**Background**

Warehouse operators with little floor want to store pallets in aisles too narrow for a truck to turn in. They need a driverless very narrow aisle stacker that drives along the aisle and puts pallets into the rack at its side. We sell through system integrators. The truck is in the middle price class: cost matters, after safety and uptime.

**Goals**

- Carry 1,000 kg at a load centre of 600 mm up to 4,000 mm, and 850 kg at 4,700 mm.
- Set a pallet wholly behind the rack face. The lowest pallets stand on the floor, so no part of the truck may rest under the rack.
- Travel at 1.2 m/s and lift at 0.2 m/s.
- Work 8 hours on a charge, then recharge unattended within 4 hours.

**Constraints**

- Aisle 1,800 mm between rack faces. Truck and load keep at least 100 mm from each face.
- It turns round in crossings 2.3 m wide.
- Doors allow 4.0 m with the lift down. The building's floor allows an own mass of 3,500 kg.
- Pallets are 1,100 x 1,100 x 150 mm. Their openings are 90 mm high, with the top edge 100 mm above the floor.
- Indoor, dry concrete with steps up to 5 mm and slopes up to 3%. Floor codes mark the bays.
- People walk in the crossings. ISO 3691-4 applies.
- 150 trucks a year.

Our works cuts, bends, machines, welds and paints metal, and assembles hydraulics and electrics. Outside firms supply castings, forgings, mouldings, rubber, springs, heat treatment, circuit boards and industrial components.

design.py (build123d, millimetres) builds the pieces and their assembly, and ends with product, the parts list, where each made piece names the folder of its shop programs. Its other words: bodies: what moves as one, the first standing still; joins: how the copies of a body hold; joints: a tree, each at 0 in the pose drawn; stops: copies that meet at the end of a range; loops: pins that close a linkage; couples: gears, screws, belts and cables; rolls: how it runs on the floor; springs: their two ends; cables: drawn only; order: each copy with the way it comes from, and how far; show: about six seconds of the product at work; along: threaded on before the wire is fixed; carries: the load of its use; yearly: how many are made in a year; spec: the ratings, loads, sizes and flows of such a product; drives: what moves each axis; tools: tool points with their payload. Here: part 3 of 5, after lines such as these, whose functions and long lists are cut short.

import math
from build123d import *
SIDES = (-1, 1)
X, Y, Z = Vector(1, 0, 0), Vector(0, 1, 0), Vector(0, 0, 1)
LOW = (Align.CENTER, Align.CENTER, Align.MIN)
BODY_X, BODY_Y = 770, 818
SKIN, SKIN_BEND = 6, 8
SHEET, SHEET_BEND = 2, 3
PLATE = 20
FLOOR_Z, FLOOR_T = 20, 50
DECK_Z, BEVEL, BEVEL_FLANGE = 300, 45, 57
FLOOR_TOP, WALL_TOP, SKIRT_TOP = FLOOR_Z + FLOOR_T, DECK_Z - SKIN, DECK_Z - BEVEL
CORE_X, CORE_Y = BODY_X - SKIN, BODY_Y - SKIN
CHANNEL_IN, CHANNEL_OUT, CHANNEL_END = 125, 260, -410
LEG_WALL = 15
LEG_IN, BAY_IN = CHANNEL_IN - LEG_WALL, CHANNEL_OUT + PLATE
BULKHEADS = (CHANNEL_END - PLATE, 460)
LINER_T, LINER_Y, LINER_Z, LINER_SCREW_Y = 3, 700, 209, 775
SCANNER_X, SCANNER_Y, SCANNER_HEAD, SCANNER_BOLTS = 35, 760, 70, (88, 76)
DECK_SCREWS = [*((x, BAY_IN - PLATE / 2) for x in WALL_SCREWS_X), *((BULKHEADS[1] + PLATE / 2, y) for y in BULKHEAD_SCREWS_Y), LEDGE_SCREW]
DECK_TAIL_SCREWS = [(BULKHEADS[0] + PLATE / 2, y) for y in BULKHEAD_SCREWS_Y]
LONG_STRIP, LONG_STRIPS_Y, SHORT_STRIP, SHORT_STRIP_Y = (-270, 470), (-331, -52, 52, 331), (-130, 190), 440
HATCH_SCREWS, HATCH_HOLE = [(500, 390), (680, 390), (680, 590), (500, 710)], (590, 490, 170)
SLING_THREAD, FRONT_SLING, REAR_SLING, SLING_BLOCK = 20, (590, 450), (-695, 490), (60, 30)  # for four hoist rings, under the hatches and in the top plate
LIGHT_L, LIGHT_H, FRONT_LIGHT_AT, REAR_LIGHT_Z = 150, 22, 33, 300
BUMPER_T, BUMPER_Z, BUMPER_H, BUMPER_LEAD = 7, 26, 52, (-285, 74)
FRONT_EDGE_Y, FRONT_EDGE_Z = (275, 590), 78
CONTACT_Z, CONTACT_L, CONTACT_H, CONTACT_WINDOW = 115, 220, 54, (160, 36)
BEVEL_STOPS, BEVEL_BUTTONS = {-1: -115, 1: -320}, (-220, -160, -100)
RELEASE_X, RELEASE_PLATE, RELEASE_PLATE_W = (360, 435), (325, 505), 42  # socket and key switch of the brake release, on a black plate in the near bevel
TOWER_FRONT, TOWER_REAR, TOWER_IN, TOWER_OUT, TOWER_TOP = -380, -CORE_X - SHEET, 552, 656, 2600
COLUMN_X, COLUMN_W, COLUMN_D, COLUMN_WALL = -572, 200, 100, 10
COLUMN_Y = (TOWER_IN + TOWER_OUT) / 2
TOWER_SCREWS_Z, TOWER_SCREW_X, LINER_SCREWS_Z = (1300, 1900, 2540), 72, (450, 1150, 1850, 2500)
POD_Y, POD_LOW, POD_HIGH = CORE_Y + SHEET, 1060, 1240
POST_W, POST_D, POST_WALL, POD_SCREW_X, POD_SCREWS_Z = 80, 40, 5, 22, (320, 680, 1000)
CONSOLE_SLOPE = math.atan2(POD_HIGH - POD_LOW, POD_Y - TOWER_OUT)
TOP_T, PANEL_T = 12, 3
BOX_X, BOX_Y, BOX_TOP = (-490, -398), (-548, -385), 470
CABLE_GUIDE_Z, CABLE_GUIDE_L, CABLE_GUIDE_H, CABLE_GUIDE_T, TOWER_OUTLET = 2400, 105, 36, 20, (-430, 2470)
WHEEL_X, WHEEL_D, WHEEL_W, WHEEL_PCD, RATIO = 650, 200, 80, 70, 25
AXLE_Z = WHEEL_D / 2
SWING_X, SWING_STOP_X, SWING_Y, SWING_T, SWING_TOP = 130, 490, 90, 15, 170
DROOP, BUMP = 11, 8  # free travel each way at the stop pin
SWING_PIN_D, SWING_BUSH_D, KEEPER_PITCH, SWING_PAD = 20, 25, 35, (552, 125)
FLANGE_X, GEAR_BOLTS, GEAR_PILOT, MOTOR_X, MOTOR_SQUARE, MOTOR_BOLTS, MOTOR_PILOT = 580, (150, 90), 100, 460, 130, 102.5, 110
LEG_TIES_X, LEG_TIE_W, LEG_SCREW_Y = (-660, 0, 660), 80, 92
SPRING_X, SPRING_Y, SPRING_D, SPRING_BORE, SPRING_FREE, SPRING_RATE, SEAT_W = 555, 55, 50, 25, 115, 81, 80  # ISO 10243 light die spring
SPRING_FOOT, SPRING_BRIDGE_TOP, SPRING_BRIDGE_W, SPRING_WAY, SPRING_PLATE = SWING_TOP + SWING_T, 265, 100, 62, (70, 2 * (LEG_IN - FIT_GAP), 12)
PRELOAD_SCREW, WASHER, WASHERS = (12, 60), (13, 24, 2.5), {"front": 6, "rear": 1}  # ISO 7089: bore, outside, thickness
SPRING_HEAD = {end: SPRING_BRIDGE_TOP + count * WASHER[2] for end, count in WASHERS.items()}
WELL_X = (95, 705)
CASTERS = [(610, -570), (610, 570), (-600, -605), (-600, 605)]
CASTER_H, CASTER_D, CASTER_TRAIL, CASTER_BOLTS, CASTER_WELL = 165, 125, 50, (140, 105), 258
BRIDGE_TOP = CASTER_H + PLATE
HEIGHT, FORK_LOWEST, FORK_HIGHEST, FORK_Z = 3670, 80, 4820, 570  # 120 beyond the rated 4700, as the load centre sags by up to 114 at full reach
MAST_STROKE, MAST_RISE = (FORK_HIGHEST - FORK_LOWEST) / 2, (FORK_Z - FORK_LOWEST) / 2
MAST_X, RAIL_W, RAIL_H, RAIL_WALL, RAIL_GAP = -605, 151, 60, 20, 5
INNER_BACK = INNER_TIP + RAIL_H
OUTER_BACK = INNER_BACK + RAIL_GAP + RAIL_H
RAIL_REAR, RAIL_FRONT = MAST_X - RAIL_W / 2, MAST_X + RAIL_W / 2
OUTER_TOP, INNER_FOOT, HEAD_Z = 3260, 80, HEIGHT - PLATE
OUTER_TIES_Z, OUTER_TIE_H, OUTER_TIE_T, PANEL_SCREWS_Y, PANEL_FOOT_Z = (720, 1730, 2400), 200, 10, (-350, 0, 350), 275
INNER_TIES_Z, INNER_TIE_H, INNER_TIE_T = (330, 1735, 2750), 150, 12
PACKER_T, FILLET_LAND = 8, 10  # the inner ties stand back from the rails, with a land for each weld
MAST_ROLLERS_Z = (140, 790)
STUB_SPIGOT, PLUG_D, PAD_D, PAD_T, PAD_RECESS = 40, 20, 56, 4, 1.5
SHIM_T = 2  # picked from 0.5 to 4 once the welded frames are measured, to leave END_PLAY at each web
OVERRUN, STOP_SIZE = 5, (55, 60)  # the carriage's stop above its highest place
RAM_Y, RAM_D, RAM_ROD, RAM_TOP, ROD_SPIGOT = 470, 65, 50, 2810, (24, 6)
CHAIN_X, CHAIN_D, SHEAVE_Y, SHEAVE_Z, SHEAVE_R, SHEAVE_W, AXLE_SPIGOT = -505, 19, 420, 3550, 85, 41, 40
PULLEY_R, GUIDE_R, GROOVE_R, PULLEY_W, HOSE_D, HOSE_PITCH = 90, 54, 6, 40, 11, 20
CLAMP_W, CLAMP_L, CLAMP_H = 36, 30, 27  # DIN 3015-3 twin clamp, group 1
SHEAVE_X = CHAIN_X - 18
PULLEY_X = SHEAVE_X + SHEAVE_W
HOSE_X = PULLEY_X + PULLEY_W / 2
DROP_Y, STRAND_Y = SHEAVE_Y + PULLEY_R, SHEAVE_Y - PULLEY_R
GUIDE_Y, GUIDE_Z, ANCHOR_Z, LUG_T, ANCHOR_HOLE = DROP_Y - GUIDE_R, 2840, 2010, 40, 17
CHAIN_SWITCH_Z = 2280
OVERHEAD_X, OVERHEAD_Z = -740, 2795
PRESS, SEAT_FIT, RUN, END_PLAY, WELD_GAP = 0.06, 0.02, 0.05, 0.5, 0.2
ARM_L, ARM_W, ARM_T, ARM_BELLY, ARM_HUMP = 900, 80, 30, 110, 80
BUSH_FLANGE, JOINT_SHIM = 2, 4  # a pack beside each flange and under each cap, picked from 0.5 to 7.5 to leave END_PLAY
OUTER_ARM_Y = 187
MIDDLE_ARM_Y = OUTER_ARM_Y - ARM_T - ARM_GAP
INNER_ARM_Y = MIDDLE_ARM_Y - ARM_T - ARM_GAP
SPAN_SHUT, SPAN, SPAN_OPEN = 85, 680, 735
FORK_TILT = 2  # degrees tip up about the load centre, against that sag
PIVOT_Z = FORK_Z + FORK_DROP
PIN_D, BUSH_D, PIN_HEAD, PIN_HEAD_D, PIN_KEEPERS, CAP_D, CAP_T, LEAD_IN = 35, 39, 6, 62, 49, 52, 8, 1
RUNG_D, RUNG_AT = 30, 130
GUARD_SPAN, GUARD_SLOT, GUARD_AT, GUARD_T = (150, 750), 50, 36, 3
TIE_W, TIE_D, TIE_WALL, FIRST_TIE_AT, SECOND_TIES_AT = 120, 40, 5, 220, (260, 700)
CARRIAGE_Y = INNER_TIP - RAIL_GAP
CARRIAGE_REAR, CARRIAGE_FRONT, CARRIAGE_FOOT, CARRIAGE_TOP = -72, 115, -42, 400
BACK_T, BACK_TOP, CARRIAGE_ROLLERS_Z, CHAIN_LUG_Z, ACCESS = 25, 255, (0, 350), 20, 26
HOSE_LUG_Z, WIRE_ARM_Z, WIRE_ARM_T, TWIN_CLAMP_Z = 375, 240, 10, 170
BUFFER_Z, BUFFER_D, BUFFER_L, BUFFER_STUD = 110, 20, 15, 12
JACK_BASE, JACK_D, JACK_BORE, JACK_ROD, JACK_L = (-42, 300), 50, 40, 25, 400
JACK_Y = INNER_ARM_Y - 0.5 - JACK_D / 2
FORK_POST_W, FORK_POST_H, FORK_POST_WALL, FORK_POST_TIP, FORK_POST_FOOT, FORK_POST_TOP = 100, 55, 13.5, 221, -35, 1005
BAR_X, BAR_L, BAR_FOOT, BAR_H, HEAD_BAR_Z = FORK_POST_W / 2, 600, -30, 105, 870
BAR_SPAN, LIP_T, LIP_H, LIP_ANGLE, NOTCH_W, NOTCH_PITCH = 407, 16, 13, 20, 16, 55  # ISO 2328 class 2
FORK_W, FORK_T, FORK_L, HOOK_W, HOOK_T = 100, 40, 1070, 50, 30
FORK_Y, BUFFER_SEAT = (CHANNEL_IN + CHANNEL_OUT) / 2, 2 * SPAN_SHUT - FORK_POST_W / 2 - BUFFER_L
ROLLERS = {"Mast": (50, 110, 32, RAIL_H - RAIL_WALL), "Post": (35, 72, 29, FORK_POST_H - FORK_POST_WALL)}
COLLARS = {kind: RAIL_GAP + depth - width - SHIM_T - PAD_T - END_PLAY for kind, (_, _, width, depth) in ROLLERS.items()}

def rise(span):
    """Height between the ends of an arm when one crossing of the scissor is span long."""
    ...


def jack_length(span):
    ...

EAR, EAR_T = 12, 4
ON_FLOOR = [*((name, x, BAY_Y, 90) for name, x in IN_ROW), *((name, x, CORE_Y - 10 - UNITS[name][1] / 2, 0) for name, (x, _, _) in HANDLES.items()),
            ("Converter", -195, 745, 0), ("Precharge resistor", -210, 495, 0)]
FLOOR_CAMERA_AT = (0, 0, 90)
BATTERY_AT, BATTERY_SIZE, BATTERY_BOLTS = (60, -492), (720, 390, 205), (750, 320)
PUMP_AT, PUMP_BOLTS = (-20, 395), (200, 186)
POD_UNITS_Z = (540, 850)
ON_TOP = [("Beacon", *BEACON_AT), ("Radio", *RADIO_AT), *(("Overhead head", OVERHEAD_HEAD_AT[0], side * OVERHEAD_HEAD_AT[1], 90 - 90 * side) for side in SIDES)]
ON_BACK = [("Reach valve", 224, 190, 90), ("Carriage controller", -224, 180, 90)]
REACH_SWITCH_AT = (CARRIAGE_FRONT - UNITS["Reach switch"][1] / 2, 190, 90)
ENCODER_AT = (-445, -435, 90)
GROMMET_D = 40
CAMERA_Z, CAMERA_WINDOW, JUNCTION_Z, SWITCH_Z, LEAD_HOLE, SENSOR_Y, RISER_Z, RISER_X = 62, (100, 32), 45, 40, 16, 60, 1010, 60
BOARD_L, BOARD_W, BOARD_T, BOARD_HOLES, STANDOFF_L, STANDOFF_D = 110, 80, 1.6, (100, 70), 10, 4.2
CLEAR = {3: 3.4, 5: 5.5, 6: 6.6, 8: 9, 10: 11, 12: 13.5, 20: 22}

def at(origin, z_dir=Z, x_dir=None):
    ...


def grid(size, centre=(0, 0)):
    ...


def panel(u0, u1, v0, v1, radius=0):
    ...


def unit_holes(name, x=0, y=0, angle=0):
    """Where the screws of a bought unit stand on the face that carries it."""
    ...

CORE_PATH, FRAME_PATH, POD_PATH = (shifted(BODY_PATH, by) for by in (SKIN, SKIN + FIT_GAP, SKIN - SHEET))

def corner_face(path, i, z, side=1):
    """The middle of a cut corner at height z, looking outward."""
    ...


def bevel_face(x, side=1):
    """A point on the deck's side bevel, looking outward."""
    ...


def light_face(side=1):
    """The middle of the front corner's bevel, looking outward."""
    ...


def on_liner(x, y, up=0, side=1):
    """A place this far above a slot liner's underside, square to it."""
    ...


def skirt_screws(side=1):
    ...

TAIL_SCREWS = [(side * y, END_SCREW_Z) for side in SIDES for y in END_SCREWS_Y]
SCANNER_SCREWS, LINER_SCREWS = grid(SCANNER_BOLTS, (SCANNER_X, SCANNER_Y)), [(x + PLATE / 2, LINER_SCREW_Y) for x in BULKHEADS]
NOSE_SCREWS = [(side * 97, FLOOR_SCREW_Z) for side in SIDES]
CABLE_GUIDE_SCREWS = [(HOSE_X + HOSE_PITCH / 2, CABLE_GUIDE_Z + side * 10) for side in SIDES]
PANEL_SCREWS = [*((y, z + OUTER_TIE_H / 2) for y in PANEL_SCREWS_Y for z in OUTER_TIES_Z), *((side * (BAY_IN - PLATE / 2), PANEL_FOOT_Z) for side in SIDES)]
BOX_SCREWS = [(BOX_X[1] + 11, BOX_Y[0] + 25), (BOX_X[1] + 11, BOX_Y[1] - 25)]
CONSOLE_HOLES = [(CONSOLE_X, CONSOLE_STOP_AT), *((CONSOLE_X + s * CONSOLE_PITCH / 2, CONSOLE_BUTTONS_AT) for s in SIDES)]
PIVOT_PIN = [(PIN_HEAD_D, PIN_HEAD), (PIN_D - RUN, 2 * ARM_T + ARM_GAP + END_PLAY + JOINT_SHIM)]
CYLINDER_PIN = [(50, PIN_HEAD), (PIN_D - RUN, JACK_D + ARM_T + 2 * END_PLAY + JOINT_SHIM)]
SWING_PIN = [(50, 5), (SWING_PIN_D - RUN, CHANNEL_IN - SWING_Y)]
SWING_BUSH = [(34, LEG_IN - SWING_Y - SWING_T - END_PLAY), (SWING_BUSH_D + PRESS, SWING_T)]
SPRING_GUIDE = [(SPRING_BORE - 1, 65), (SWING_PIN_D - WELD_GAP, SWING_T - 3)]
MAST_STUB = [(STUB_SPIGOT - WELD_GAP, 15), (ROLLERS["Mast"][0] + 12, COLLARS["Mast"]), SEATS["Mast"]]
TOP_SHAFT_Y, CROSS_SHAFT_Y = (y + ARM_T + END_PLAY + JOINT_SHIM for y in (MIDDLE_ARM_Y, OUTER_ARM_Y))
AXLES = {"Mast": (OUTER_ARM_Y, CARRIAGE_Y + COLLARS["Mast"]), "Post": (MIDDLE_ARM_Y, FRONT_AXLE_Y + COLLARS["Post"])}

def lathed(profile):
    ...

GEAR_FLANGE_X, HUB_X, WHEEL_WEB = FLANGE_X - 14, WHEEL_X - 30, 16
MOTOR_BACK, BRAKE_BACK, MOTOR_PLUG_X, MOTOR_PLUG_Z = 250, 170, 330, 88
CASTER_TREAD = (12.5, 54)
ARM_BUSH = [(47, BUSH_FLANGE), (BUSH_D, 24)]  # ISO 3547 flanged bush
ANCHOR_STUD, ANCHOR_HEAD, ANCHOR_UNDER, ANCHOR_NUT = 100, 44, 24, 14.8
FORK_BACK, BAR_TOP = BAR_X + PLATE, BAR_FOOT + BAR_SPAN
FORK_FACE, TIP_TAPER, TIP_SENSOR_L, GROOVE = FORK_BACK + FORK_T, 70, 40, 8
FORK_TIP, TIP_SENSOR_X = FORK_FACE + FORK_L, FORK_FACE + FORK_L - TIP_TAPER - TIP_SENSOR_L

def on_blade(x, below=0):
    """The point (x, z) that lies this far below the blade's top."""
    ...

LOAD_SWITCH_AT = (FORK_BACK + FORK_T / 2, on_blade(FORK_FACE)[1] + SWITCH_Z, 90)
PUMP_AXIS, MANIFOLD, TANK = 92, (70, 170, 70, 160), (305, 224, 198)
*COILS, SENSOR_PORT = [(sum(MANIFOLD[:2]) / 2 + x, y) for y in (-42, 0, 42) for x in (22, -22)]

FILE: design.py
def make_charge_contact():
    with BuildPart() as contact:
        extrude(panel(-CONTACT_L / 2, CONTACT_L / 2, -CONTACT_H / 2, CONTACT_H / 2, 6), 4)
        extrude(panel(-CONTACT_WINDOW[0] / 2, CONTACT_WINDOW[0] / 2, -CONTACT_WINDOW[1] / 2, CONTACT_WINDOW[1] / 2, 4), -25)
        with GridLocations(CONTACT_WINDOW[0] / 2 + 6, 0, 2, 1):
            Box(CONTACT_WINDOW[0] / 2 - 6, CONTACT_H - 10, BUMPER_T, align=LOW)
        with GridLocations(CONTACT_L - 24, 0, 2, 1):
            Hole(CLEAR[5] / 2)
    return contact.part


def make_grommet():
    r = GROMMET_D / 2
    return lathed([(r - 2, 2), (r + 2, 2), (r + 3, 0), (r, 0), (r, -11), (r - 1, -12), (r - 2, -12)])


def make_hose_clamp():
    with BuildPart() as clamp:
        Box(CLAMP_W, CLAMP_L, CLAMP_H, align=LOW)
        with Locations(*((s * HOSE_PITCH / 2, 0, CLAMP_H / 2) for s in SIDES)):
            Cylinder(HOSE_D / 2, CLAMP_L, rotation=(90, 0, 0), mode=Mode.SUBTRACT)
        Hole(CLEAR[6] / 2)
    return clamp.part


CLIP_REACH, CLIP_HIGH = 14, 7


def make_cable_clip():
    with BuildPart() as clip:
        with BuildSketch(Plane.YZ):
            Polygon((-7, 0), (CLIP_REACH, 0), (CLIP_REACH, 2), (-7, 2), align=None)
            with Locations((CLIP_REACH, CLIP_HIGH)):
                Circle(CLIP_HIGH - 0.5)
                Circle(4.5, mode=Mode.SUBTRACT)
        extrude(amount=6, both=True)
        Hole(CLEAR[5] / 2)
    return clip.part


# ================================================================ where the copies stand, what joins them and how they go together

CHASSIS, MAST, CARRIAGE, FORKS = "chassis", "inner mast", "lift carriage", "fork carriage"
REAR_FALLING, REAR_RISING, FRONT_FALLING, FRONT_RISING = "rear outer arms", "rear middle arms", "front inner arms", "front middle arms"
PLACES, BODIES, JOINS, JOINTS = {}, {CHASSIS: []}, [], []


def place(name, body, *locations):
    """Books copies of a piece on a body, and gives their names."""
    spots = PLACES.setdefault(name, [])
    names = [f"{name}-{len(spots) + i + 1}" for i in range(len(locations))]
    spots += locations
    BODIES.setdefault(body, []).extend(names)
    return names


def where(copy):
    name, _, number = copy.rpartition("-")
    return PLACES[name][int(number) - 1]


def join(how, copies, hosts):
    """Joins each copy to the next of the hosts, in turn."""
    JOINS.extend([copy, host, how] for copy, host in zip(copies, hosts * len(copies)))


def hinge(name, on, moves, point, axis, **words):
    JOINTS.append({"name": name, "type": "hinge", "on": on, "moves": moves, "at": list(point), "axis": list(axis), **words})


def hinge_point(name):
    return next(joint["at"] for joint in JOINTS if joint["name"] == name)


def put(copies, way=None, travel=0, path=None):
    step = {"put": list(copies)}
    return [step | ({"path": [list(move) for move in path]} if path else {"from": list(way), "travel": travel} if way else {})]


def each(copies, way, travel):
    return [step for copy in copies for step in put([copy], way, travel)]


def axially(copies, travel, sign=1):
    """Steps that bring each copy in along its own z, those of one direction together."""
    ways = {}
    for copy in copies:
        ways.setdefault(tuple(round(v * sign, 6) + 0.0 for v in Plane(where(copy)).z_dir), []).append(copy)
    return [step for way, names in ways.items() for step in put(names, way, travel)]


def group(name, steps):
    return [{"group": name, "steps": steps}]


def lengthwise(y, thickness, side, x=0, z=0):
    """A plate drawn in x and z, between y and y + thickness on that side."""
    return at((x, y + thickness if side > 0 else -y, z), -Y, X)


def crosswise(x, thickness, side=1, z=0):
    """A plate drawn in y and z, from x forward; turned round for the near side."""
    return at((x if side > 0 else x + thickness, 0, z), X * side, Y * side)


def lying(z, thickness, side):
    return at((0, 0, z if side > 0 else z + thickness), Z * side, X)


def upright(x, y, z, side):
    """A section standing on the given side, with its own +y outward."""
    return Pos(x, side * y, z) * Rot(0, 0, 90 - 90 * side)


def fit_unit(name, body, face, x=0, y=0, angle=0, travel=120):
    """A bought unit with its screws on a face: the copy, and the steps that fit it."""
    copy = place(name, body, face * Pos(x, y) * Rot(0, 0, angle))
    screws = place("Unit screw", body, *(face * Pos(*hole, EAR_T) for hole in unit_holes(name, x, y, angle)))
    return copy[0], axially(copy, travel) + axially(screws, 30)


def fit_button(name, face, thickness):
    button, ring_nut = place(name, CHASSIS, face), place("Button nut", CHASSIS, face * Pos(0, 0, -thickness) * Rot(180, 0, 0))
    return button[0], axially(button, 50) + axially(ring_nut, 35)


def fit_grommets(faces, hosts):
    grommets = place("Grommet", CHASSIS, *faces)
    join("press", grommets, hosts)
    return axially(grommets, 25)


def fit_clamps(body, faces):
    """A twin clamp and its screw on each face."""
    return axially(place("Hose clamp", body, *faces), 20) + axially(place("Clamp screw", body, *(face * Pos(0, 0, CLAMP_H) for face in faces)), 40)


def round_strands(y, z):
    """The seats of the clamps round the strands at y, on both sides."""
    return [at((HOSE_X, s * (y - CLAMP_H / 2), z), Y * s) for s in SIDES]


def fit_plugs(body, faces, hosts):
    """A wear plug pressed into each face; in service the wall that it glides on keeps it in."""
    plugs = place("Wear plug", body, *(face * Pos(0, 0, PAD_T) * Rot(180, 0, 0) for face in faces))
    join("press", plugs, hosts)
    return axially(plugs, 30, -1)

def fit_rollers(body, faces, stubs=(), kind="Mast"):
    """A track roller against each of these shoulders, clamped there by a shim, a thrust pad and its screw."""
    width = ROLLERS[kind][2]
    races = place(f"{kind} roller race", body, *faces)
    join("press", races, stubs)
    steps = []
    for race, face in zip(races, faces):
        name = f"{kind.lower()} roller {race.rpartition('-')[2]}"
        steps += put([race, *place(f"{kind} roller", name, face)], Plane(face).z_dir, 60)
        hinge(name, body, name, (face * Pos(0, 0, width / 2)).position, Y)
    glides = [face * Pos(0, 0, width + SHIM_T + PAD_T) for face in faces]
    return (steps + axially(place("Pad shim", body, *(face * Pos(0, 0, width) for face in faces)), 20) + axially(place("Thrust pad", body, *(glide * Rot(180, 0, 0) for glide in glides)), 30, -1)
            + axially(place("Pad screw", body, *(glide * Pos(0, 0, -PAD_RECESS) for glide in glides)), 50))


def fit_stubs(body, faces, hosts):
    """Welded stubs on these faces: the steps that weld them, and those that add their rollers afterwards."""
    stubs = place("Mast stub", body, *(face * Pos(0, 0, -MAST_STUB[0][1]) for face in faces))
    join("weld", stubs, hosts)
    return axially(stubs, 40), fit_rollers(body, [face * Pos(0, 0, COLLARS["Mast"]) for face in faces], stubs)


def fit_caps(body, faces, aside=None, name="Pin cap", shim="Joint shim"):
    """A shim pack, a cap and its screw on each of these shaft ends."""
    shims = place(shim, body, *(face * Pos(0, 0, -JOINT_SHIM) for face in faces)) if shim else []
    caps = place(name, body, *faces)
    screws = place("Cap screw", body, *(face * Pos(0, 0, CAP_T) for face in faces))
    steps = [step for copy in shims + caps for step in put([copy], path=[Plane(where(copy)).z_dir * 10, aside])] if aside else axially(shims, 30) + axially(caps, 30)
    return steps + axially(screws, 130 if aside else 40)


# ---------------------------------------------------------------- chassis, outer mast and tower frames: one weldment
floors = place("Near floor", CHASSIS, Pos(0, 0, FLOOR_Z)) + place("Far floor", CHASSIS, Pos(0, 0, FLOOR_Z))
floor_ties = place("Floor tie", CHASSIS, *(Pos(x, 0, FLOOR_Z) for x in (0, -WELL_X[1] - CORE_X))) + place("Camera plate", CHASSIS, Pos(0, 0, FLOOR_TOP - PLATE))
ledges = place("Deck ledge", CHASSIS, *(lying(WALL_TOP - PLATE, PLATE, s) for s in SIDES))
leg_walls = place("Leg wall", CHASSIS, *(lengthwise(LEG_IN, LEG_WALL, s) for s in SIDES))
channel_walls = place("Channel wall", CHASSIS, *(lengthwise(CHANNEL_OUT, PLATE, s) for s in SIDES))
channel_ends = place("Channel end", CHASSIS, *(crosswise(BULKHEADS[0], PLATE, s) for s in SIDES))
leg_ties = place("Leg tie", CHASSIS, *(Pos(x, 0, WALL_TOP - PLATE) for x in LEG_TIES_X))
leg_ties += place("Spring bridge", CHASSIS, *(Pos(s * SPRING_X, 0, SPRING_BRIDGE_TOP - PLATE) for s in SIDES))
bulkheads = place("Bulkhead", CHASSIS, *(crosswise(x, PLATE, s) for x in BULKHEADS for s in SIDES))
end_walls = place("End wall", CHASSIS, *(crosswise(x, PLATE, s) for x in (-CORE_X, CORE_X - PLATE) for s in SIDES))
outer_rails = place("Outer rail", CHASSIS, *(upright(MAST_X, -OUTER_BACK, FLOOR_TOP, -s) for s in SIDES))
gussets = place("Mast gusset", CHASSIS, *(lengthwise(OUTER_BACK, PLATE, s) for s in SIDES))
rear_bridges = place("Rear bridge", CHASSIS, *(lying(CASTER_H, PLATE, s) for s in SIDES))
front_bridges = place("Front bridge", CHASSIS, *(lying(CASTER_H, PLATE, s) for s in SIDES))
columns = place("Column", CHASSIS, *(upright(COLUMN_X, COLUMN_Y, BRIDGE_TOP, s) for s in SIDES))
pod_posts = place("Pod post", CHASSIS, *(upright(COLUMN_X, CORE_Y - POST_D / 2, BRIDGE_TOP, s) for s in SIDES))
outer_ties = place("Outer tie", CHASSIS, *(Pos(0, 0, z) for z in OUTER_TIES_Z))
anchor_brackets = place("Anchor bracket", CHASSIS, *(lying(ANCHOR_Z, LUG_T, s) for s in SIDES))
top_plate = place("Top plate", CHASSIS, Pos(0, 0, TOWER_TOP))
sling_blocks = place("Sling block", CHASSIS, *(Pos(REAR_SLING[0], s * REAR_SLING[1], TOWER_TOP - SLING_BLOCK[1]) for s in SIDES))
guide_bracket = place("Guide bracket", CHASSIS, crosswise(RAIL_FRONT - PLATE, PLATE, z=GUIDE_Z))
guide_axle = place("Guide axle", CHASSIS, at((RAIL_FRONT - PLATE, GUIDE_Y, GUIDE_Z), X))
sensor_bracket = place("Sensor bracket", CHASSIS, lengthwise(OUTER_BACK, OUTER_TIE_T, 1, z=OVERHEAD_Z))
for copies, hosts in [(leg_walls + channel_walls + channel_ends + bulkheads + end_walls + outer_rails + gussets, floors), (ledges, bulkheads), (channel_ends, leg_walls), (channel_ends, channel_walls),
                      (leg_ties + floor_ties, leg_walls[:1]), (leg_ties + floor_ties, leg_walls[1:]), (bulkheads + end_walls, channel_walls), (gussets, outer_rails), (gussets, bulkheads),
                      (rear_bridges, gussets), (rear_bridges + front_bridges, bulkheads), (rear_bridges + front_bridges, end_walls), (columns + pod_posts, rear_bridges * 2),
                      (outer_ties, outer_rails[:1]), (outer_ties, outer_rails[1:]), (anchor_brackets, outer_rails), (columns + outer_rails + sling_blocks, top_plate),
                      (guide_bracket + sensor_bracket, outer_rails[1:]), (guide_axle, guide_bracket)]:
    join("weld", copies, hosts)
# The middle leg is welded and reamed in line by itself, while its walls are free on both sides.
order = (put(floors[:1]) + group("middle leg", put(leg_walls[:1]) + put(floor_ties, Z, 300) + put(leg_walls[1:], Z, 300) + put(leg_ties, Z, 60)) + put(["@middle leg"], Z, 300)
         + put(floors[1:], Y, 100) + put(channel_walls, Z, 250) + put(channel_ends, Z, 250) + put(outer_rails, Z, 300) + put(gussets, Z, OUTER_TOP)
         + put(bulkheads, Z, 250) + put(end_walls, Z, 250) + put(rear_bridges + front_bridges + ledges, Z, 200) + put(columns + pod_posts, Z, 300) + put(outer_ties, -X, 200)
         + put(anchor_brackets, X, 200) + put(top_plate, -X, 450) + put(sling_blocks, -X, 120) + put(guide_bracket, X, 100) + put(sensor_bracket, Y, 100) + put(guide_axle, X, 60)
         + fit_clamps(CHASSIS, round_strands(DROP_Y, ANCHOR_Z + LUG_T / 2)))

# ---------------------------------------------------------------- casters
CASTER_WHEELS = []
for number, (x, y) in enumerate(CASTERS, 1):
    swivel, axle = f"caster swivel {number}", Vector(x, y - CASTER_TRAIL, CASTER_D / 2)
    hinge(swivel, CHASSIS, swivel, (x, y, CASTER_H - 15), Z)
    for s in SIDES:
        wheel = f"caster wheel {len(CASTER_WHEELS) + 1}"
        CASTER_WHEELS.append([wheel, *place("Caster wheel", wheel, at(axle, X * s))])
        hinge(wheel, swivel, wheel, axle + X * s * sum(CASTER_TREAD) / 2, X)
    order += put(place("Caster plate", CHASSIS, Pos(x, y)) + place("Caster fork", swivel, Pos(x, y)) + [copy for _, copy in CASTER_WHEELS[-2:]], -Z, 180)
order += axially(place("Caster screw", CHASSIS, *(at((*hole, CASTER_H - 10), -Z) for caster in CASTERS for hole in grid(CASTER_BOLTS, caster))), 170)

# ---------------------------------------------------------------- drive units on sprung swing arms
SWING = [math.degrees(travel / (SWING_STOP_X - SWING_X)) for travel in (-BUMP, DROOP)]
DRIVES, COUPLES, SPRINGS, STOPS, MOTORS = [], [], [], [], []
for end, way, spring in (("front", 1, "Front wheel spring"), ("rear", -1, "Wheel spring")):
    turn, arm, wheel, rotor = Rot(0, 0, 90 - 90 * way), f"{end} swing arm", f"{end} wheel", f"{end} rotor"
    axle = turn * at((0, 0, AXLE_Z), X, Y)
    sides = place("Swing side", arm, *(turn * lengthwise(SWING_Y, SWING_T, s) for s in SIDES))
    face = place("Swing flange", arm, axle * Pos(0, 0, FLANGE_X))
    seat = place("Spring seat", arm, turn * Pos(SPRING_X, 0, SWING_TOP))
    bushes = place("Swing bush", arm, *(turn * at((SWING_X, s * (SWING_Y + SWING_T + SWING_BUSH[0][1]), AXLE_Z), -Y * s) for s in SIDES))
    guides = place("Spring guide", arm, *(turn * at((SPRING_X, s * SPRING_Y, SPRING_FOOT + SPRING_GUIDE[0][1]), -Z) for s in SIDES))
    springs = place(spring, arm, *(turn * Pos(SPRING_X, s * SPRING_Y, SPRING_FOOT) for s in SIDES))
    washers = place("Preload washer", CHASSIS, *(turn * Pos(SPRING_X, 0, SPRING_BRIDGE_TOP + i * WASHER[2]) for i in range(WASHERS[end])))
    spring_plate = place("Spring plate", CHASSIS, turn * Pos(SPRING_X, 0, SPRING_HEAD[end]))
    preload_screw = place("Preload screw", CHASSIS, turn * Pos(SPRING_X, 0, SPRING_HEAD[end] + SPRING_PLATE[2]))
    reducer = place("Reducer case", arm, axle) + place("Reducer output", wheel, axle) + place("Reducer input", rotor, axle)
    motor = place("Motor case", arm, axle) + place("Motor rotor", rotor, axle)
    tyre = place("Drive wheel", wheel, axle)
    gear_screws = place("Reducer screw", arm, *(axle * at((*hole, GEAR_FLANGE_X), -Z) for hole in grid(GEAR_BOLTS)))
    motor_screws = place("Motor screw", arm, *(axle * at((*hole, MOTOR_X - 14), -Z) for hole in grid((MOTOR_BOLTS,) * 2)))
    wheel_screws = place("Reducer screw", wheel, *(axle * Pos(0, 0, HUB_X + WHEEL_WEB) * spot for spot in PolarLocations(WHEEL_PCD / 2, 6).local_locations))
    pins = place("Swing pin", CHASSIS, *(at((way * x, s * (CHANNEL_IN + SWING_PIN[0][1]), AXLE_Z), -Y * s) for x in (SWING_X, SWING_STOP_X) for s in SIDES))
    keepers = place("Panel screw", CHASSIS, *(where(pin) * at((s * KEEPER_PITCH / 2, 0, 0), -Z) for pin in pins for s in SIDES))
    pad_steps = fit_plugs(arm, [turn * at((SWING_PAD[0], s * (SWING_Y + SWING_T), SWING_PAD[1]), Y * s) for s in SIDES], sides)
    join("weld", sides * 2 + guides, face * 2 + seat * 4)
    join("press", bushes, sides)
    order += group(f"{end} drive", put(face) + put(sides, -X * way, 550) + put(seat, Z, 50) + axially(guides, 40, -1) + axially(bushes, 40, -1) + pad_steps + put(reducer, -X * way, 520)
                   + axially(gear_screws, 130) + put(motor, -X * way, 420) + axially(motor_screws, 60) + put(tyre, X * way, 60) + axially(wheel_screws, 90))
    order += put([f"@{end} drive"], -Z, 280) + axially(pins, 60, -1) + axially(keepers, 20)
    order += put(springs, Z, 130) + each(washers, Z, 50) + put(spring_plate, Z, 50) + put(preload_screw, Z, 80)
    hinge(f"{end} suspension", CHASSIS, arm, (way * SWING_X, 0, AXLE_Z), Y * way, range=SWING)
    hinge(wheel, arm, wheel, (way * WHEEL_X, 0, AXLE_Z), X)
    hinge(rotor, arm, rotor, (way * MOTOR_PLUG_X, 0, AXLE_Z), X)
    STOPS += [{"joint": f"{end} suspension", "at": angle, "between": [sides[0], pins[2 if way > 0 else 3]]} for angle in SWING]
    COUPLES.append({"follows": rotor, "drive": wheel, "ratio": RATIO, "between": [reducer[2], reducer[1]], "unit": True})
    DRIVES.append({"joint": wheel, "by": motor, "rated": 145, "peak": 440, "speed": 690, "brake": True})
    SPRINGS += [{"copy": copy, "from": [arm, list(where(copy).position)], "to": [CHASSIS, list(where(copy).position + Z * (SPRING_HEAD[end] - SPRING_FOOT))]} for copy in springs]
    MOTORS.append((arm, way))

# ---------------------------------------------------------------- what lies in the deck
FLOOR_FACE = Pos(0, 0, FLOOR_TOP)
for name, *spot in ON_FLOOR:
    order += fit_unit(name, CHASSIS, FLOOR_FACE, *spot, travel=250)[1]
for step in fit_unit("Floor camera", CHASSIS, FLOOR_FACE, *FLOOR_CAMERA_AT)[1]:
    order += put(step["put"], path=[Z * 100, X * 150, Z * 200])
order += put(place("Battery", CHASSIS, FLOOR_FACE * Pos(*BATTERY_AT)), Z, 260) + put(place("Power unit", CHASSIS, FLOOR_FACE * Pos(*PUMP_AT)), Z, 260)
order += axially(place("Foot screw", CHASSIS, *(FLOOR_FACE * Pos(*hole, 8) for hole in grid(BATTERY_BOLTS, BATTERY_AT) + grid(PUMP_BOLTS, PUMP_AT))), 260)
order += axially(place("Lift pressure sensor", CHASSIS, where("Power unit-1") * Pos(*SENSOR_PORT, MANIFOLD[3])), 80)
for label, s in (("Near", -1), ("Far", 1)):
    liner = place(f"{label} slot liner", CHASSIS, Pos())
    scanner = place("Safety scanner", CHASSIS, on_liner(SCANNER_X, SCANNER_Y, 0, s))
    screws = place("Cover screw", CHASSIS, *(on_liner(*spot, LINER_T, s) for spot in SCANNER_SCREWS))
    order += group(f"{label} scanner", put(liner) + axially(scanner, 70, -1) + axially(screws, 100)) + put([f"@{label} scanner"], Y * s, 150)
    order += axially(place("Cover screw", CHASSIS, *(on_liner(*spot, LINER_T, s) for spot in LINER_SCREWS)), 100)

# ---------------------------------------------------------------- skirts and deck covers
BUTTONS = {}
for label, s in (("Near", -1), ("Far", 1)):
    skirt = place(f"{label} skirt", CHASSIS, Pos())
    edges = place("Safety edge", CHASSIS, at((0, 0, BUMPER_Z + BUMPER_H / 2), Z * s, X)) + place("Front edge", CHASSIS, at((BODY_X, 0, FRONT_EDGE_Z), X, Y * s))
    join("glue", edges, skirt)
    order += group(f"{label} side", put(skirt) + put(edges[:1], Y * s, 220) + put(edges[1:], X, 30)) + put([f"@{label} side"], Y * s, 600)
    order += axially(place("Skin screw", CHASSIS, *skirt_screws(s)), 30)
contact_face = at((0, BODY_Y, CONTACT_Z), Y)
order += axially(place("Charge contact", CHASSIS, contact_face), 50)
order += axially(place("Cover screw", CHASSIS, *(contact_face * Pos(s * (CONTACT_L / 2 - 12), 0, 4) for s in SIDES)), 30)
order += put(place("Rear skirt", CHASSIS, at((-CORE_X, 0, 0), -X, -Y)), -X, 40)
order += axially(place("Skin screw", CHASSIS, *(at((-BODY_X, y, z), -X) for y, z in TAIL_SCREWS)), 30)
middle_cover = place("Middle cover", CHASSIS, Pos())
order += put(middle_cover, X, 1550)
order += axially(place("Skin screw", CHASSIS, *(Pos(x, s * LEG_SCREW_Y, DECK_Z) for x in LEG_TIES_X for s in SIDES), *(at((BODY_X, y, z), X) for y, z in NOSE_SCREWS)), 30)
deck_covers, deck_tails = [], []
for label, s in (("Near", -1), ("Far", 1)):
    deck_tails += place(f"{label} deck tail", CHASSIS, Pos(0, 0, WALL_TOP))
    order += put(deck_tails[-1:], Z, 120) + axially(place("Skin screw", CHASSIS, *(Pos(x, s * y, DECK_Z) for x, y in DECK_TAIL_SCREWS)), 30)
    deck_covers += place(f"{label} deck cover", CHASSIS, Pos())
    BUTTONS["bevel", s], steps = fit_button("Stop button", bevel_face(BEVEL_STOPS[s], s), SKIN)
    for x in BEVEL_BUTTONS * (s > 0):
        steps += fit_button("Push button", bevel_face(x), SKIN)[1]
    if s < 0:
        legend = place("Release plate", CHASSIS, bevel_face(0, s))
        join("glue", legend, deck_covers)
        steps += axially(legend, 30)
        for name, x in zip(("Release socket", "Key switch"), RELEASE_X):
            BUTTONS["release", name], more = fit_button(name, bevel_face(x, s) * Pos(0, 0, SHEET), SKIN + SHEET)
            steps += more
    light = place("Corner light", CHASSIS, light_face(s) * Pos(0, 0, -SKIN))
    join("glue", light, deck_covers[-1:])
    order += group(f"{label} deck", put(deck_covers[-1:]) + axially(light, 30, -1) + steps) + put([f"@{label} deck"], Z, 150)
    order += axially(place("Skin screw", CHASSIS, *(Pos(x, s * y, DECK_Z) for x, y in DECK_SCREWS)), 30)
    order += put(place("Hatch", CHASSIS, lying(DECK_Z, SHEET, s)), Z, 30)
    order += axially(place("Short screw", CHASSIS, *(Pos(x, s * y, DECK_Z + SHEET) for x, y in HATCH_SCREWS)), 30)
strips = place("Long strip", CHASSIS, *(Pos(0, y, DECK_Z) for y in LONG_STRIPS_Y)) + place("Short strip", CHASSIS, *(Pos(0, s * SHORT_STRIP_Y, DECK_Z) for s in SIDES))
join("glue", strips, [deck_covers[0], *middle_cover * 2, deck_covers[1], *deck_covers])
order += put(strips, Z, 30) + fit_grommets([Pos(HOSE_X, s * DROP_Y, DECK_Z) for s in SIDES], deck_tails) + fit_unit("Height encoder", CHASSIS, Pos(0, 0, DECK_Z), *ENCODER_AT)[1]
encoder_cover = place("Encoder cover", CHASSIS, Pos())
order += put(encoder_cover, X, 150) + axially(place("Short screw", CHASSIS, *(Pos(*hole, DECK_Z + SHEET) for hole in BOX_SCREWS)), 30) + fit_grommets([Pos(HOSE_X, -DROP_Y, BOX_TOP)], encoder_cover)

# ---------------------------------------------------------------- towers and pods
column_face = {s: at((COLUMN_X, s * (COLUMN_Y + COLUMN_D / 2), 0), Y * s, X * s) for s in SIDES}
pod_face = {(s, i): Pos(0, 0, z) * column_face[s] for s in SIDES for i, z in enumerate(POD_UNITS_Z)}
order += fit_grommets([Pos(0, 0, RISER_Z) * column_face[s] for s in SIDES], columns) + fit_grommets([Pos(COLUMN_X - RISER_X, s * COLUMN_Y, TOWER_TOP + TOP_T) for s in SIDES], top_plate)
for name, s, level in (("Computer", -1, 0), ("Safety block", -1, 1), ("Safety controller", 1, 1)):
    copy, steps = fit_unit(name, CHASSIS, pod_face[s, level])
    order += put([copy], path=[Y * s * 10, X * 300]) + steps[1:]
carrier = place("Board carrier", CHASSIS, pod_face[1, 0])
standoffs = place("Standoff", CHASSIS, *(pod_face[1, 0] * Pos(*hole) for hole in grid(BOARD_HOLES)))
board_face = pod_face[1, 0] * Pos(0, 0, STANDOFF_L)
join("press", standoffs, carrier)
order += group("stop relays", put(carrier) + put(standoffs, -Y, 20) + put(place("Stop board", CHASSIS, board_face), Y, 30)
               + axially(place("Board screw", CHASSIS, *(board_face * Pos(*hole, BOARD_T) for hole in grid(BOARD_HOLES))), 20))
order += put(["@stop relays"], path=[Y * 10, X * 300]) + axially(place("Short screw", CHASSIS, *(pod_face[1, 0] * Pos(*hole, SHEET) for hole in unit_holes("Computer"))), 30)
for label, s in (("Near", -1), ("Far", 1)):
    order += put(place("Tower liner", CHASSIS, lengthwise(TOWER_IN, SHEET, s, COLUMN_X)), X, 350)
    order += axially(place("Short screw", CHASSIS, *(at((COLUMN_X + f * TOWER_SCREW_X, s * TOWER_IN, z), -Y * s) for f in SIDES for z in LINER_SCREWS_Z)), 30)
    order += fit_unit("Chain switch", CHASSIS, at((CHAIN_X, s * (TOWER_IN + SHEET), CHAIN_SWITCH_Z), -Y * s), angle=90, travel=50)[1]
    shells = place(f"{label} pod front", CHASSIS, Pos()) + place(f"{label} pod rear", CHASSIS, Pos())
    down, out = Vector(0, s * math.cos(CONSOLE_SLOPE), -math.sin(CONSOLE_SLOPE)), Vector(0, s * math.sin(CONSOLE_SLOPE), math.cos(CONSOLE_SLOPE))
    ridge = Vector(0, s * TOWER_OUT, POD_HIGH)
    console = place("Console", CHASSIS, at(ridge + out * SHEET * (s < 0), out * s, X))
    light = place("Corner light", CHASSIS, corner_face(CORE_PATH, 3, REAR_LIGHT_Z, s))
    join("weld", shells, console)
    join("glue", light, shells[1:])
    steps = put(console) + each(shells, -Z, 100) + axially(light, 30, -1)
    if s < 0:
        legend = place("Button plate", CHASSIS, at(ridge + out * 2 * SHEET, -out, X))
        join("glue", legend, console)
        steps += put(legend, out, 30)
    layers = SHEET * (2 if s < 0 else 1)
    for i, (x, along) in enumerate(CONSOLE_HOLES):
        BUTTONS["console", s, i], more = fit_button(("Stop button", "Push button", "Key switch" if s < 0 else "Push button")[i], at(ridge + X * x + down * along + out * layers, out), layers)
        steps += more
    order += group(f"{label} pod", steps) + put([f"@{label} pod"], Y * s, 300)
    order += axially(place("Short screw", CHASSIS, *(at((COLUMN_X + f * POD_SCREW_X, s * POD_Y, z), Y * s) for f in SIDES for z in POD_SCREWS_Z)), 30)
    front = place(f"{label} tower front", CHASSIS, Pos())
    if s < 0:
        guide = place("Cable guide", CHASSIS, at((CABLE_GUIDE_SCREWS[0][0] - CABLE_GUIDE_T / 2, -TOWER_IN, CABLE_GUIDE_Z), X, Y))
        screws = place("Guide screw", CHASSIS, *(at((x, -TOWER_IN - SHEET, z), -Y) for x, z in CABLE_GUIDE_SCREWS))
        order += group("near tower", put(front) + put(guide, Y, 30) + axially(screws, 30) + fit_grommets([at((TOWER_OUTLET[0], -TOWER_IN, TOWER_OUTLET[1]), Y)], front))
        front = ["@near tower"]
    order += put(front, X, 250) + put(place(f"{label} tower rear", CHASSIS, Pos()), -X, 250)
    order += axially(place("Short screw", CHASSIS, *(at((COLUMN_X + f * TOWER_SCREW_X, s * TOWER_OUT, z), Y * s) for f in SIDES for z in TOWER_SCREWS_Z)), 30)
for name, *spot in ON_TOP:
    order += fit_unit(name, CHASSIS, Pos(0, 0, TOWER_TOP + TOP_T), *spot)[1]
order += fit_unit("Overhead sensor", CHASSIS, at((OVERHEAD_X, OUTER_BACK, OVERHEAD_Z), -Y, X), angle=90)[1]

# ---------------------------------------------------------------- lift rams
barrels = place("Lift barrel", CHASSIS, *(Pos(MAST_X, s * RAM_Y) for s in SIDES))
rods = place("Lift rod", MAST, *(Pos(MAST_X, s * RAM_Y, MAST_RISE) for s in SIDES))
order += [step for ram in zip(barrels, rods) for step in put(ram, Z, 2800)]
order += axially(place("Ram screw", CHASSIS, *(at((MAST_X, s * RAM_Y, CASTER_H), -Z) for s in SIDES)), 180)

# ---------------------------------------------------------------- lift carriage
RISE = rise(SPAN)
PIVOT = Vector(MAST_X, 0, PIVOT_Z)
node = lambda spans, rises, y=0: PIVOT + Vector(spans * SPAN, y, rises * RISE)
carriage_sides = place("Carriage side", CARRIAGE, *(lengthwise(CARRIAGE_Y - PLATE, PLATE, s, MAST_X, PIVOT_Z) for s in SIDES))
back_face = crosswise(MAST_X + CARRIAGE_REAR, BACK_T, z=PIVOT_Z)
carriage_back = place("Carriage back", CARRIAGE, back_face)
ribs = place("Carriage rib", CARRIAGE, *(lengthwise(INNER_ARM_Y, ARM_T, s, MAST_X, PIVOT_Z) for s in SIDES))
chain_lugs = place("Chain lug", CARRIAGE, *(lying(PIVOT_Z + CHAIN_LUG_Z, LUG_T, s) for s in SIDES))
join("weld", carriage_sides + ribs, carriage_back)
hose_lugs = place("Hose lug", CARRIAGE, *(lying(PIVOT_Z + HOSE_LUG_Z, PLATE, s) for s in SIDES))
wire_arm = place("Wire arm", CARRIAGE, Pos(0, 0, PIVOT_Z + WIRE_ARM_Z))
join("weld", chain_lugs + hose_lugs + wire_arm, carriage_sides)
stub_steps, carriage_rollers = fit_stubs(CARRIAGE, [at(PIVOT + (0, s * CARRIAGE_Y, z), Y * s) for z in CARRIAGE_ROLLERS_Z for s in SIDES], carriage_sides * 2)
buffers = place("Reach buffer", CARRIAGE, *(at(PIVOT + (BUFFER_SEAT, s * (CARRIAGE_Y - PLATE / 2), BUFFER_Z), X) for s in SIDES))
reach_steps = (put(carriage_back) + put(ribs, X, 120) + put(carriage_sides, X, 220) + put(chain_lugs + hose_lugs, X, 80) + put(wire_arm, X, 80) + stub_steps + axially(buffers, 30)
               + fit_clamps(CARRIAGE, [*round_strands(STRAND_Y, PIVOT_Z + HOSE_LUG_Z + PLATE / 2), back_face * Pos(0, TWIN_CLAMP_Z, BACK_T)]))


def fit_anchors(body, y, z):
    """A chain anchor on each side, set by a nut under and a nut over its lug."""
    anchors = place("Chain anchor", body, *(Pos(CHAIN_X, s * y, z - ANCHOR_UNDER) for s in SIDES))
    over = place("Anchor nut", body, *(Pos(CHAIN_X, s * y, z + LUG_T) for s in SIDES))
    under = place("Anchor nut", body, *(Pos(CHAIN_X, s * y, z - ANCHOR_NUT) for s in SIDES))
    steps = []
    for anchor, lock in zip(anchors, over):
        steps += group(f"set {anchor}", put([anchor]) + put([lock], -Z, 100)) + put([f"@set {anchor}"], Z, 90)
    return steps + put(under, -Z, 25)


# ---------------------------------------------------------------- scissor: four welded frames
def arm_frame(start, end):
    return at(start, -Y, end - start)


def arm_pair(name, body, frame, y):
    return place(name, body, *(frame * Pos(0, 0, y if s < 0 else -y - ARM_T) for s in SIDES))


def fit_bushes(body, hosts, point, flange_side):
    """A bush in each middle arm, its flange inward (-1) or outward (1)."""
    y = MIDDLE_ARM_Y + (ARM_T + ARM_BUSH[0][1] if flange_side > 0 else -ARM_BUSH[0][1])
    bushes = place("Arm bush", body, *(at(point + Y * s * y, -Y * s * flange_side) for s in SIDES))
    join("press", bushes, hosts)
    return axially(bushes, 50, -1)


def fit_shims(body, point, arm_side):
    """A shim pack slid in between each inner (-1) or outer (1) arm and the flange of the middle arm's bush."""
    y = OUTER_ARM_Y if arm_side > 0 else INNER_ARM_Y + ARM_T
    return put(place("Joint shim", body, *(at(point + Y * s * y, -Y * s * arm_side) for s in SIDES)), -Z, 80)


def fit_pins(body, point, head_side, along, aside=None, capped=True):
    """A pin slid through each inner (-1) or outer (1) arm and a shim pack into the middle arm's bush, screwed by its head and capped."""
    y = OUTER_ARM_Y + ARM_T + PIN_HEAD if head_side > 0 else INNER_ARM_Y - PIN_HEAD
    heads = [at(point + Y * s * y, -Y * s * head_side, along) for s in SIDES]
    keepers = place("Keeper screw", body, *(head * at((s * PIN_KEEPERS / 2, 0, 0), -Z) for head in heads for s in SIDES))
    steps = fit_shims(body, point, head_side) + axially(place("Pivot pin", body, *heads), 90, -1) + axially(keepers, 25)
    return steps + (fit_caps(body, [head * Pos(0, 0, sum(length for _, length in PIVOT_PIN)) for head in heads], aside) if capped else [])


def fit_axle(name, kind, body, point):
    """A roller axle through both arms and the tube between them, then its spacers and rollers."""
    inside, race = AXLES[kind]
    axle = place(name, body, at(point, Y))
    spacers = place(f"{name} spacer", body, *(at(point + Y * s * (inside + ARM_T + race) / 2, Y * s) for s in SIDES))
    return put(axle, Y, 2 * race + 50) + axially(spacers, 130) + fit_rollers(body, [at(point + Y * s * race, Y * s) for s in SIDES], kind=kind)


def fit_clip(body, tie):
    face = where(tie) * at((0, -TIE_D / 2, 0), -Y)
    return axially(place("Cable clip", body, face), 30) + axially(place("Short screw", body, face * Pos(0, 0, 2)), 30)


rear_rising, rear_falling = arm_frame(node(0, 0), node(1, 1)), arm_frame(node(0, 1), node(1, 0))
front_falling, front_rising = arm_frame(node(1, 1), node(2, 0)), arm_frame(node(1, 0), node(2, 1))
UPHILL, DOWNHILL = (node(1, 1) - PIVOT) / ARM_L, (node(1, 0) - node(0, 1)) / ARM_L

arms_b1 = arm_pair("Rear middle arm", REAR_RISING, rear_rising, MIDDLE_ARM_Y)
first_tie = place("First tie", REAR_RISING, rear_rising * Pos(FIRST_TIE_AT, 0))
join("weld", arms_b1, first_tie)
reach_steps += group(REAR_RISING, put(first_tie) + put(arms_b1, UPHILL, 400) + fit_bushes(REAR_RISING, arms_b1, node(0, 0), -1)
                     + fit_bushes(REAR_RISING, arms_b1, node(1, 1), -1) + fit_clip(REAR_RISING, first_tie[0])
                     + fit_unit("Reach sensor", REAR_RISING, where(first_tie[0]) * at((0, -TIE_D / 2, -SENSOR_Y), -Y))[1])
for name, *spot in ON_BACK:
    reach_steps += fit_unit(name, CARRIAGE, back_face * Pos(0, 0, BACK_T), *spot, travel=220)[1]
reach_steps += fit_unit("Reach switch", CARRIAGE, where(carriage_sides[0]) * Rot(180, 0, 0), REACH_SWITCH_AT[0], -REACH_SWITCH_AT[1], -REACH_SWITCH_AT[2], travel=40)[1]
reach_steps += put([f"@{REAR_RISING}"], X, 250) + fit_pins(CARRIAGE, node(0, 0), -1, Z, capped=False)

JACK_FOOT = PIVOT + (JACK_BASE[0], 0, JACK_BASE[1])
JACK_WAY = (node(1, 1) - JACK_FOOT).normalized()
jack_barrels = place("Reach barrel", "reach barrels", *(at(JACK_FOOT + Y * s * JACK_Y, JACK_WAY, Y.cross(JACK_WAY)) for s in SIDES))
jack_rods = place("Reach rod", "reach rods", *(at(node(1, 1, s * JACK_Y), JACK_WAY, Y.cross(JACK_WAY)) for s in SIDES))
jack_pins = place("Cylinder pin", CARRIAGE, *(at(JACK_FOOT + Y * s * (JACK_Y - JACK_D / 2 - END_PLAY - PIN_HEAD), Y * s) for s in SIDES))

reach_steps += [step for jack in zip(jack_barrels, jack_rods) for step in put(jack, Z, 400)] + [step for pin, s in zip(jack_pins, SIDES) for step in put([pin], path=[-Y * s * 90, Z * 200])]
reach_steps += fit_caps(CARRIAGE, [where(pin) * Pos(0, 0, sum(length for _, length in CYLINDER_PIN)) for pin in jack_pins], Z * 150)

arms_a1 = arm_pair("Outer arm", REAR_FALLING, rear_falling, OUTER_ARM_Y)
rear_tube = place("Rear axle tube", REAR_FALLING, at(node(0, 1), Y))
cross_bushes = place("Crossing bush", REAR_FALLING, *(at(node(0.5, 0.5, s * OUTER_ARM_Y), Y * s) for s in SIDES))
join("weld", arms_a1, rear_tube)
join("press", cross_bushes, arms_a1)
reach_steps += group(REAR_FALLING, put(rear_tube) + put(arms_a1[:1], -Y, 30) + put(arms_a1[1:], Y, 30) + axially(cross_bushes, 50) + fit_axle("Rear axle", "Mast", REAR_FALLING, node(0, 1)))
reach_steps += put([f"@{REAR_FALLING}"], -DOWNHILL, 1000) + put(place("Crossing shaft", REAR_RISING, at(node(0.5, 0.5), Y)), Y, 480)
reach_steps += fit_caps(REAR_RISING, [at(node(0.5, 0.5, s * CROSS_SHAFT_Y), Y * s) for s in SIDES], name="Crossing cap", shim="Crossing shim")

arms_a2 = arm_pair("Inner arm", FRONT_FALLING, front_falling, INNER_ARM_Y)
second_ties = place("Second tie", FRONT_FALLING, *(front_falling * Pos(x, 0) * Rot(180, 0, 0) for x in SECOND_TIES_AT))
guard = place("Arm guard", FRONT_FALLING, front_falling * at((0, GUARD_AT, 0), Y))
join("weld", arms_a2 * 3, second_ties[:1] * 2 + second_ties[1:] * 2 + guard * 2)
reach_steps += group(FRONT_FALLING, put(arms_a2[:1]) + put(second_ties + guard, Y, 60) + put(arms_a2[1:], Y, 60) + [step for tie in second_ties for step in fit_clip(FRONT_FALLING, tie)])
reach_steps += put([f"@{FRONT_FALLING}"], DOWNHILL, 200) + put(place("Eye spacer", FRONT_FALLING, at(node(1, 1), Y)), Z, 100) + fit_shims(FRONT_FALLING, node(1, 1), -1)
reach_steps += put(place("Top shaft", FRONT_FALLING, at(node(1, 1), Y)), Y, 420) + fit_caps(FRONT_FALLING, [at(node(1, 1, s * TOP_SHAFT_Y), Y * s) for s in SIDES])

arms_b2 = arm_pair("Middle arm", FRONT_RISING, front_rising, MIDDLE_ARM_Y)
rung = place("Rung", FRONT_RISING, front_rising * Pos(RUNG_AT, 0))
front_tube = place("Front axle tube", FRONT_RISING, at(node(2, 1), Y))
join("weld", arms_b2 * 2, rung * 2 + front_tube * 2)
reach_steps += group(FRONT_RISING, put(arms_b2[:1]) + put(rung + front_tube, Y, 60) + put(arms_b2[1:], Y, 60) + fit_axle("Front axle", "Post", FRONT_RISING, node(2, 1))
                     + fit_bushes(FRONT_RISING, arms_b2, node(1, 0), 1) + fit_bushes(FRONT_RISING, arms_b2, node(1.5, 0.5), -1))
reach_steps += put([f"@{FRONT_RISING}"], DOWNHILL, 700) + fit_pins(REAR_FALLING, node(1, 0), 1, DOWNHILL) + fit_pins(FRONT_FALLING, node(1.5, 0.5), -1, DOWNHILL)

# ---------------------------------------------------------------- fork carriage
NOSE = node(2, 0)
posts = place("Fork post", FORKS, *(upright(NOSE.X, -FORK_POST_TIP - FORK_POST_H, PIVOT_Z + FORK_POST_FOOT, -s) for s in SIDES))
bar_faces = [crosswise(NOSE.X + BAR_X, PLATE, z=PIVOT_Z + z) for z in (BAR_FOOT, BAR_TOP - BAR_H, HEAD_BAR_Z)]
bars = place("Lower fork bar", FORKS, bar_faces[0]) + place("Upper fork bar", FORKS, bar_faces[1]) + place("Head bar", FORKS, bar_faces[2])
fork_lugs = place("Fork lug", FORKS, *(lengthwise(MIDDLE_ARM_Y, ARM_T, s, NOSE.X, PIVOT_Z) for s in SIDES))
join("weld", bars * 2 + fork_lugs, posts[:1] * 3 + posts[1:] * 3 + bars[:1] * 2)
camera_steps, junction_steps = (fit_unit(name, FORKS, face * Rot(0, 180, 0), 0, z, travel=70)[1] for name, face, z in zip(("Fork camera", "Fork junction"), bar_faces, (CAMERA_Z, JUNCTION_Z)))
reach_steps += group(FORKS, put(bars[:1]) + put(fork_lugs, -X, 60) + put(posts, -X, 150) + put(bars[1:], X, 60) + fit_bushes(FORKS, fork_lugs, NOSE, -1) + junction_steps)
reach_steps += put([f"@{FORKS}"], -Z, 1150) + fit_pins(FRONT_FALLING, NOSE, -1, DOWNHILL, -Z * 100) + camera_steps + carriage_rollers + fit_anchors(CARRIAGE, SHEAVE_Y - SHEAVE_R, PIVOT_Z + CHAIN_LUG_Z)

# ---------------------------------------------------------------- inner mast
inner_rails = place("Inner rail", MAST, *(upright(MAST_X, -INNER_BACK, INNER_FOOT + MAST_RISE, -s) for s in SIDES))
tie_packers = place("Tie packer", MAST, *(crosswise(RAIL_REAR - PACKER_T, PACKER_T, s, z + MAST_RISE) for s in SIDES for z in INNER_TIES_Z))
inner_ties = place("Inner tie", MAST, *(crosswise(RAIL_REAR - PACKER_T - INNER_TIE_T, INNER_TIE_T, z=z + MAST_RISE) for z in INNER_TIES_Z))
head = place("Mast head", MAST, Pos(0, 0, HEAD_Z + MAST_RISE))
sheave_brackets = place("Sheave bracket", MAST, *(crosswise(RAIL_FRONT - PLATE, PLATE, s, MAST_RISE) for s in SIDES))
sheave_axles = place("Sheave axle", MAST, *(at((RAIL_FRONT - PLATE, s * SHEAVE_Y, SHEAVE_Z + MAST_RISE), X) for s in SIDES))
join("weld", tie_packers + inner_rails + sheave_brackets * 2 + sheave_axles, inner_rails[:1] * 3 + inner_rails[1:] * 3 + head * 2 + inner_rails + head * 2 + sheave_brackets)
join("weld", inner_ties * 2, tie_packers)
carriage_stops = place("Carriage stop", MAST, *(crosswise(RAIL_FRONT, PLATE, s, PIVOT_Z + MAST_STROKE - MAST_RISE + CARRIAGE_TOP + OVERRUN) for s in SIDES))
join("weld", carriage_stops, inner_rails)
stub_steps, roller_steps = fit_stubs(MAST, [at((MAST_X, s * INNER_BACK, z + MAST_RISE), Y * s) for z in MAST_ROLLERS_Z for s in SIDES], inner_rails * 2)
mast_steps = put(head) + put(inner_rails, -Z, 100) + put(tie_packers, -X, 60) + put(inner_ties, -X, 60) + put(sheave_brackets + carriage_stops, X, 120) + put(sheave_axles, X, 60) + stub_steps + roller_steps
order += group("reach unit", reach_steps) + group("mast unit", mast_steps + put(["@reach unit"], -Z, 1700)) + put(["@mast unit"], Z, OUTER_TOP)
order += axially(place("Rod screw", MAST, *(Pos(MAST_X, s * RAM_Y, HEIGHT + MAST_RISE) for s in SIDES)), 60)


def fit_pulley(name, body, y, z, piece="Hose pulley"):
    hinge(name, body, name, (HOSE_X, y, z), X)
    return put(place(piece, name, at((PULLEY_X + 0.25, y, z), X)), X, 70) + fit_caps(body, [at((PULLEY_X + PULLEY_W + 0.5, y, z), X)], shim=None)


for label, s, axle in zip(("near", "far"), SIDES, sheave_axles):
    seat = at((SHEAVE_X, s * SHEAVE_Y, SHEAVE_Z + MAST_RISE), X)
    race = place("Sheave race", MAST, seat)
    join("press", race, [axle])
    hinge(f"{label} sheave", MAST, f"{label} sheave", seat.position + X * 18, X)
    order += put(race + place("Chain sheave", f"{label} sheave", seat), X, 120) + fit_pulley(f"{label} pulley", MAST, s * SHEAVE_Y, SHEAVE_Z + MAST_RISE)
order += fit_pulley("guide pulley", CHASSIS, GUIDE_Y, GUIDE_Z, "Guide pulley") + fit_anchors(CHASSIS, SHEAVE_Y + SHEAVE_R, ANCHOR_Z)

forks = place("Fork", FORKS, *(Pos(NOSE + Y * s * FORK_Y) for s in SIDES))
tip_x, tip_z = on_blade(TIP_SENSOR_X, GROOVE)
tip_sensors = place("Tip sensor", FORKS, *(where(fork) * Pos(tip_x, FORK_W / 2 - GROOVE / 2, tip_z) * Rot(0, -FORK_TILT, 0) * Pos(0, 0, -GROOVE / 2) for fork in forks))
join("glue", tip_sensors, forks)
order += [step for fork, s in zip(forks, SIDES) for step in put([fork], path=[-Y * s * FORK_Y, Z * (LIP_H + 2), X * 150])] + put(tip_sensors, Y, 20)
order += axially(place("Fork screw", FORKS, *(Pos(NOSE + (BAR_X + PLATE / 2, s * FORK_Y, BAR_TOP + HOOK_T)) for s in SIDES)), 70)
# The load switch sits on the near fork's outer side, where the channel's wall is smooth: it passes 8.5 clear of it.
order += fit_unit("Load switch", FORKS, where(forks[0]) * at((0, -FORK_W / 2, 0), -Y), *LOAD_SWITCH_AT, travel=40)[1]
order += put(place("Rear panel", CHASSIS, at((-CORE_X, 0, 0), -X, -Y)), -X, 40)
order += axially(place("Panel screw", CHASSIS, *(at((-CORE_X - PANEL_T, y, z), -X) for y, z in PANEL_SCREWS)), 30)

# ---------------------------------------------------------------- lift and reach axes
LIFT_RANGE, REACH_RANGE = [-MAST_RISE, MAST_STROKE - MAST_RISE], [2 * (SPAN_SHUT - SPAN), 2 * (SPAN_OPEN - SPAN)]
# "reach" is the forks' straight travel that the cylinders make through the scissor; it has no guide of its own
JOINTS[:0] = [
    {"name": "lift", "type": "slide", "on": CHASSIS, "moves": MAST, "at": [MAST_X, 0, MAST_ROLLERS_Z[1] + MAST_RISE], "axis": [0, 0, 1], "range": LIFT_RANGE},
    {"name": "carriage lift", "type": "slide", "on": MAST, "moves": CARRIAGE, "at": list(PIVOT), "axis": [0, 0, 1], "range": LIFT_RANGE},
    {"name": "reach", "type": "slide", "on": CARRIAGE, "moves": FORKS, "at": list(NOSE), "axis": [1, 0, 0], "range": REACH_RANGE},
]
hinge("scissor pivot", CARRIAGE, REAR_RISING, node(0, 0), Y)
hinge("rear crossing", REAR_RISING, REAR_FALLING, node(0.5, 0.5), Y)
hinge("upper knee", REAR_RISING, FRONT_FALLING, node(1, 1), Y)
hinge("lower knee", REAR_FALLING, FRONT_RISING, node(1, 0), Y)
hinge("cylinder pivot", CARRIAGE, "reach barrels", JACK_FOOT, Y)
JOINTS.append({"name": "cylinder stroke", "type": "slide", "on": "reach barrels", "moves": "reach rods", "at": list(JACK_FOOT + JACK_WAY * JACK_L), "axis": list(JACK_WAY),
               "range": [jack_length(span) - jack_length(SPAN) for span in (SPAN_SHUT, SPAN_OPEN)]})
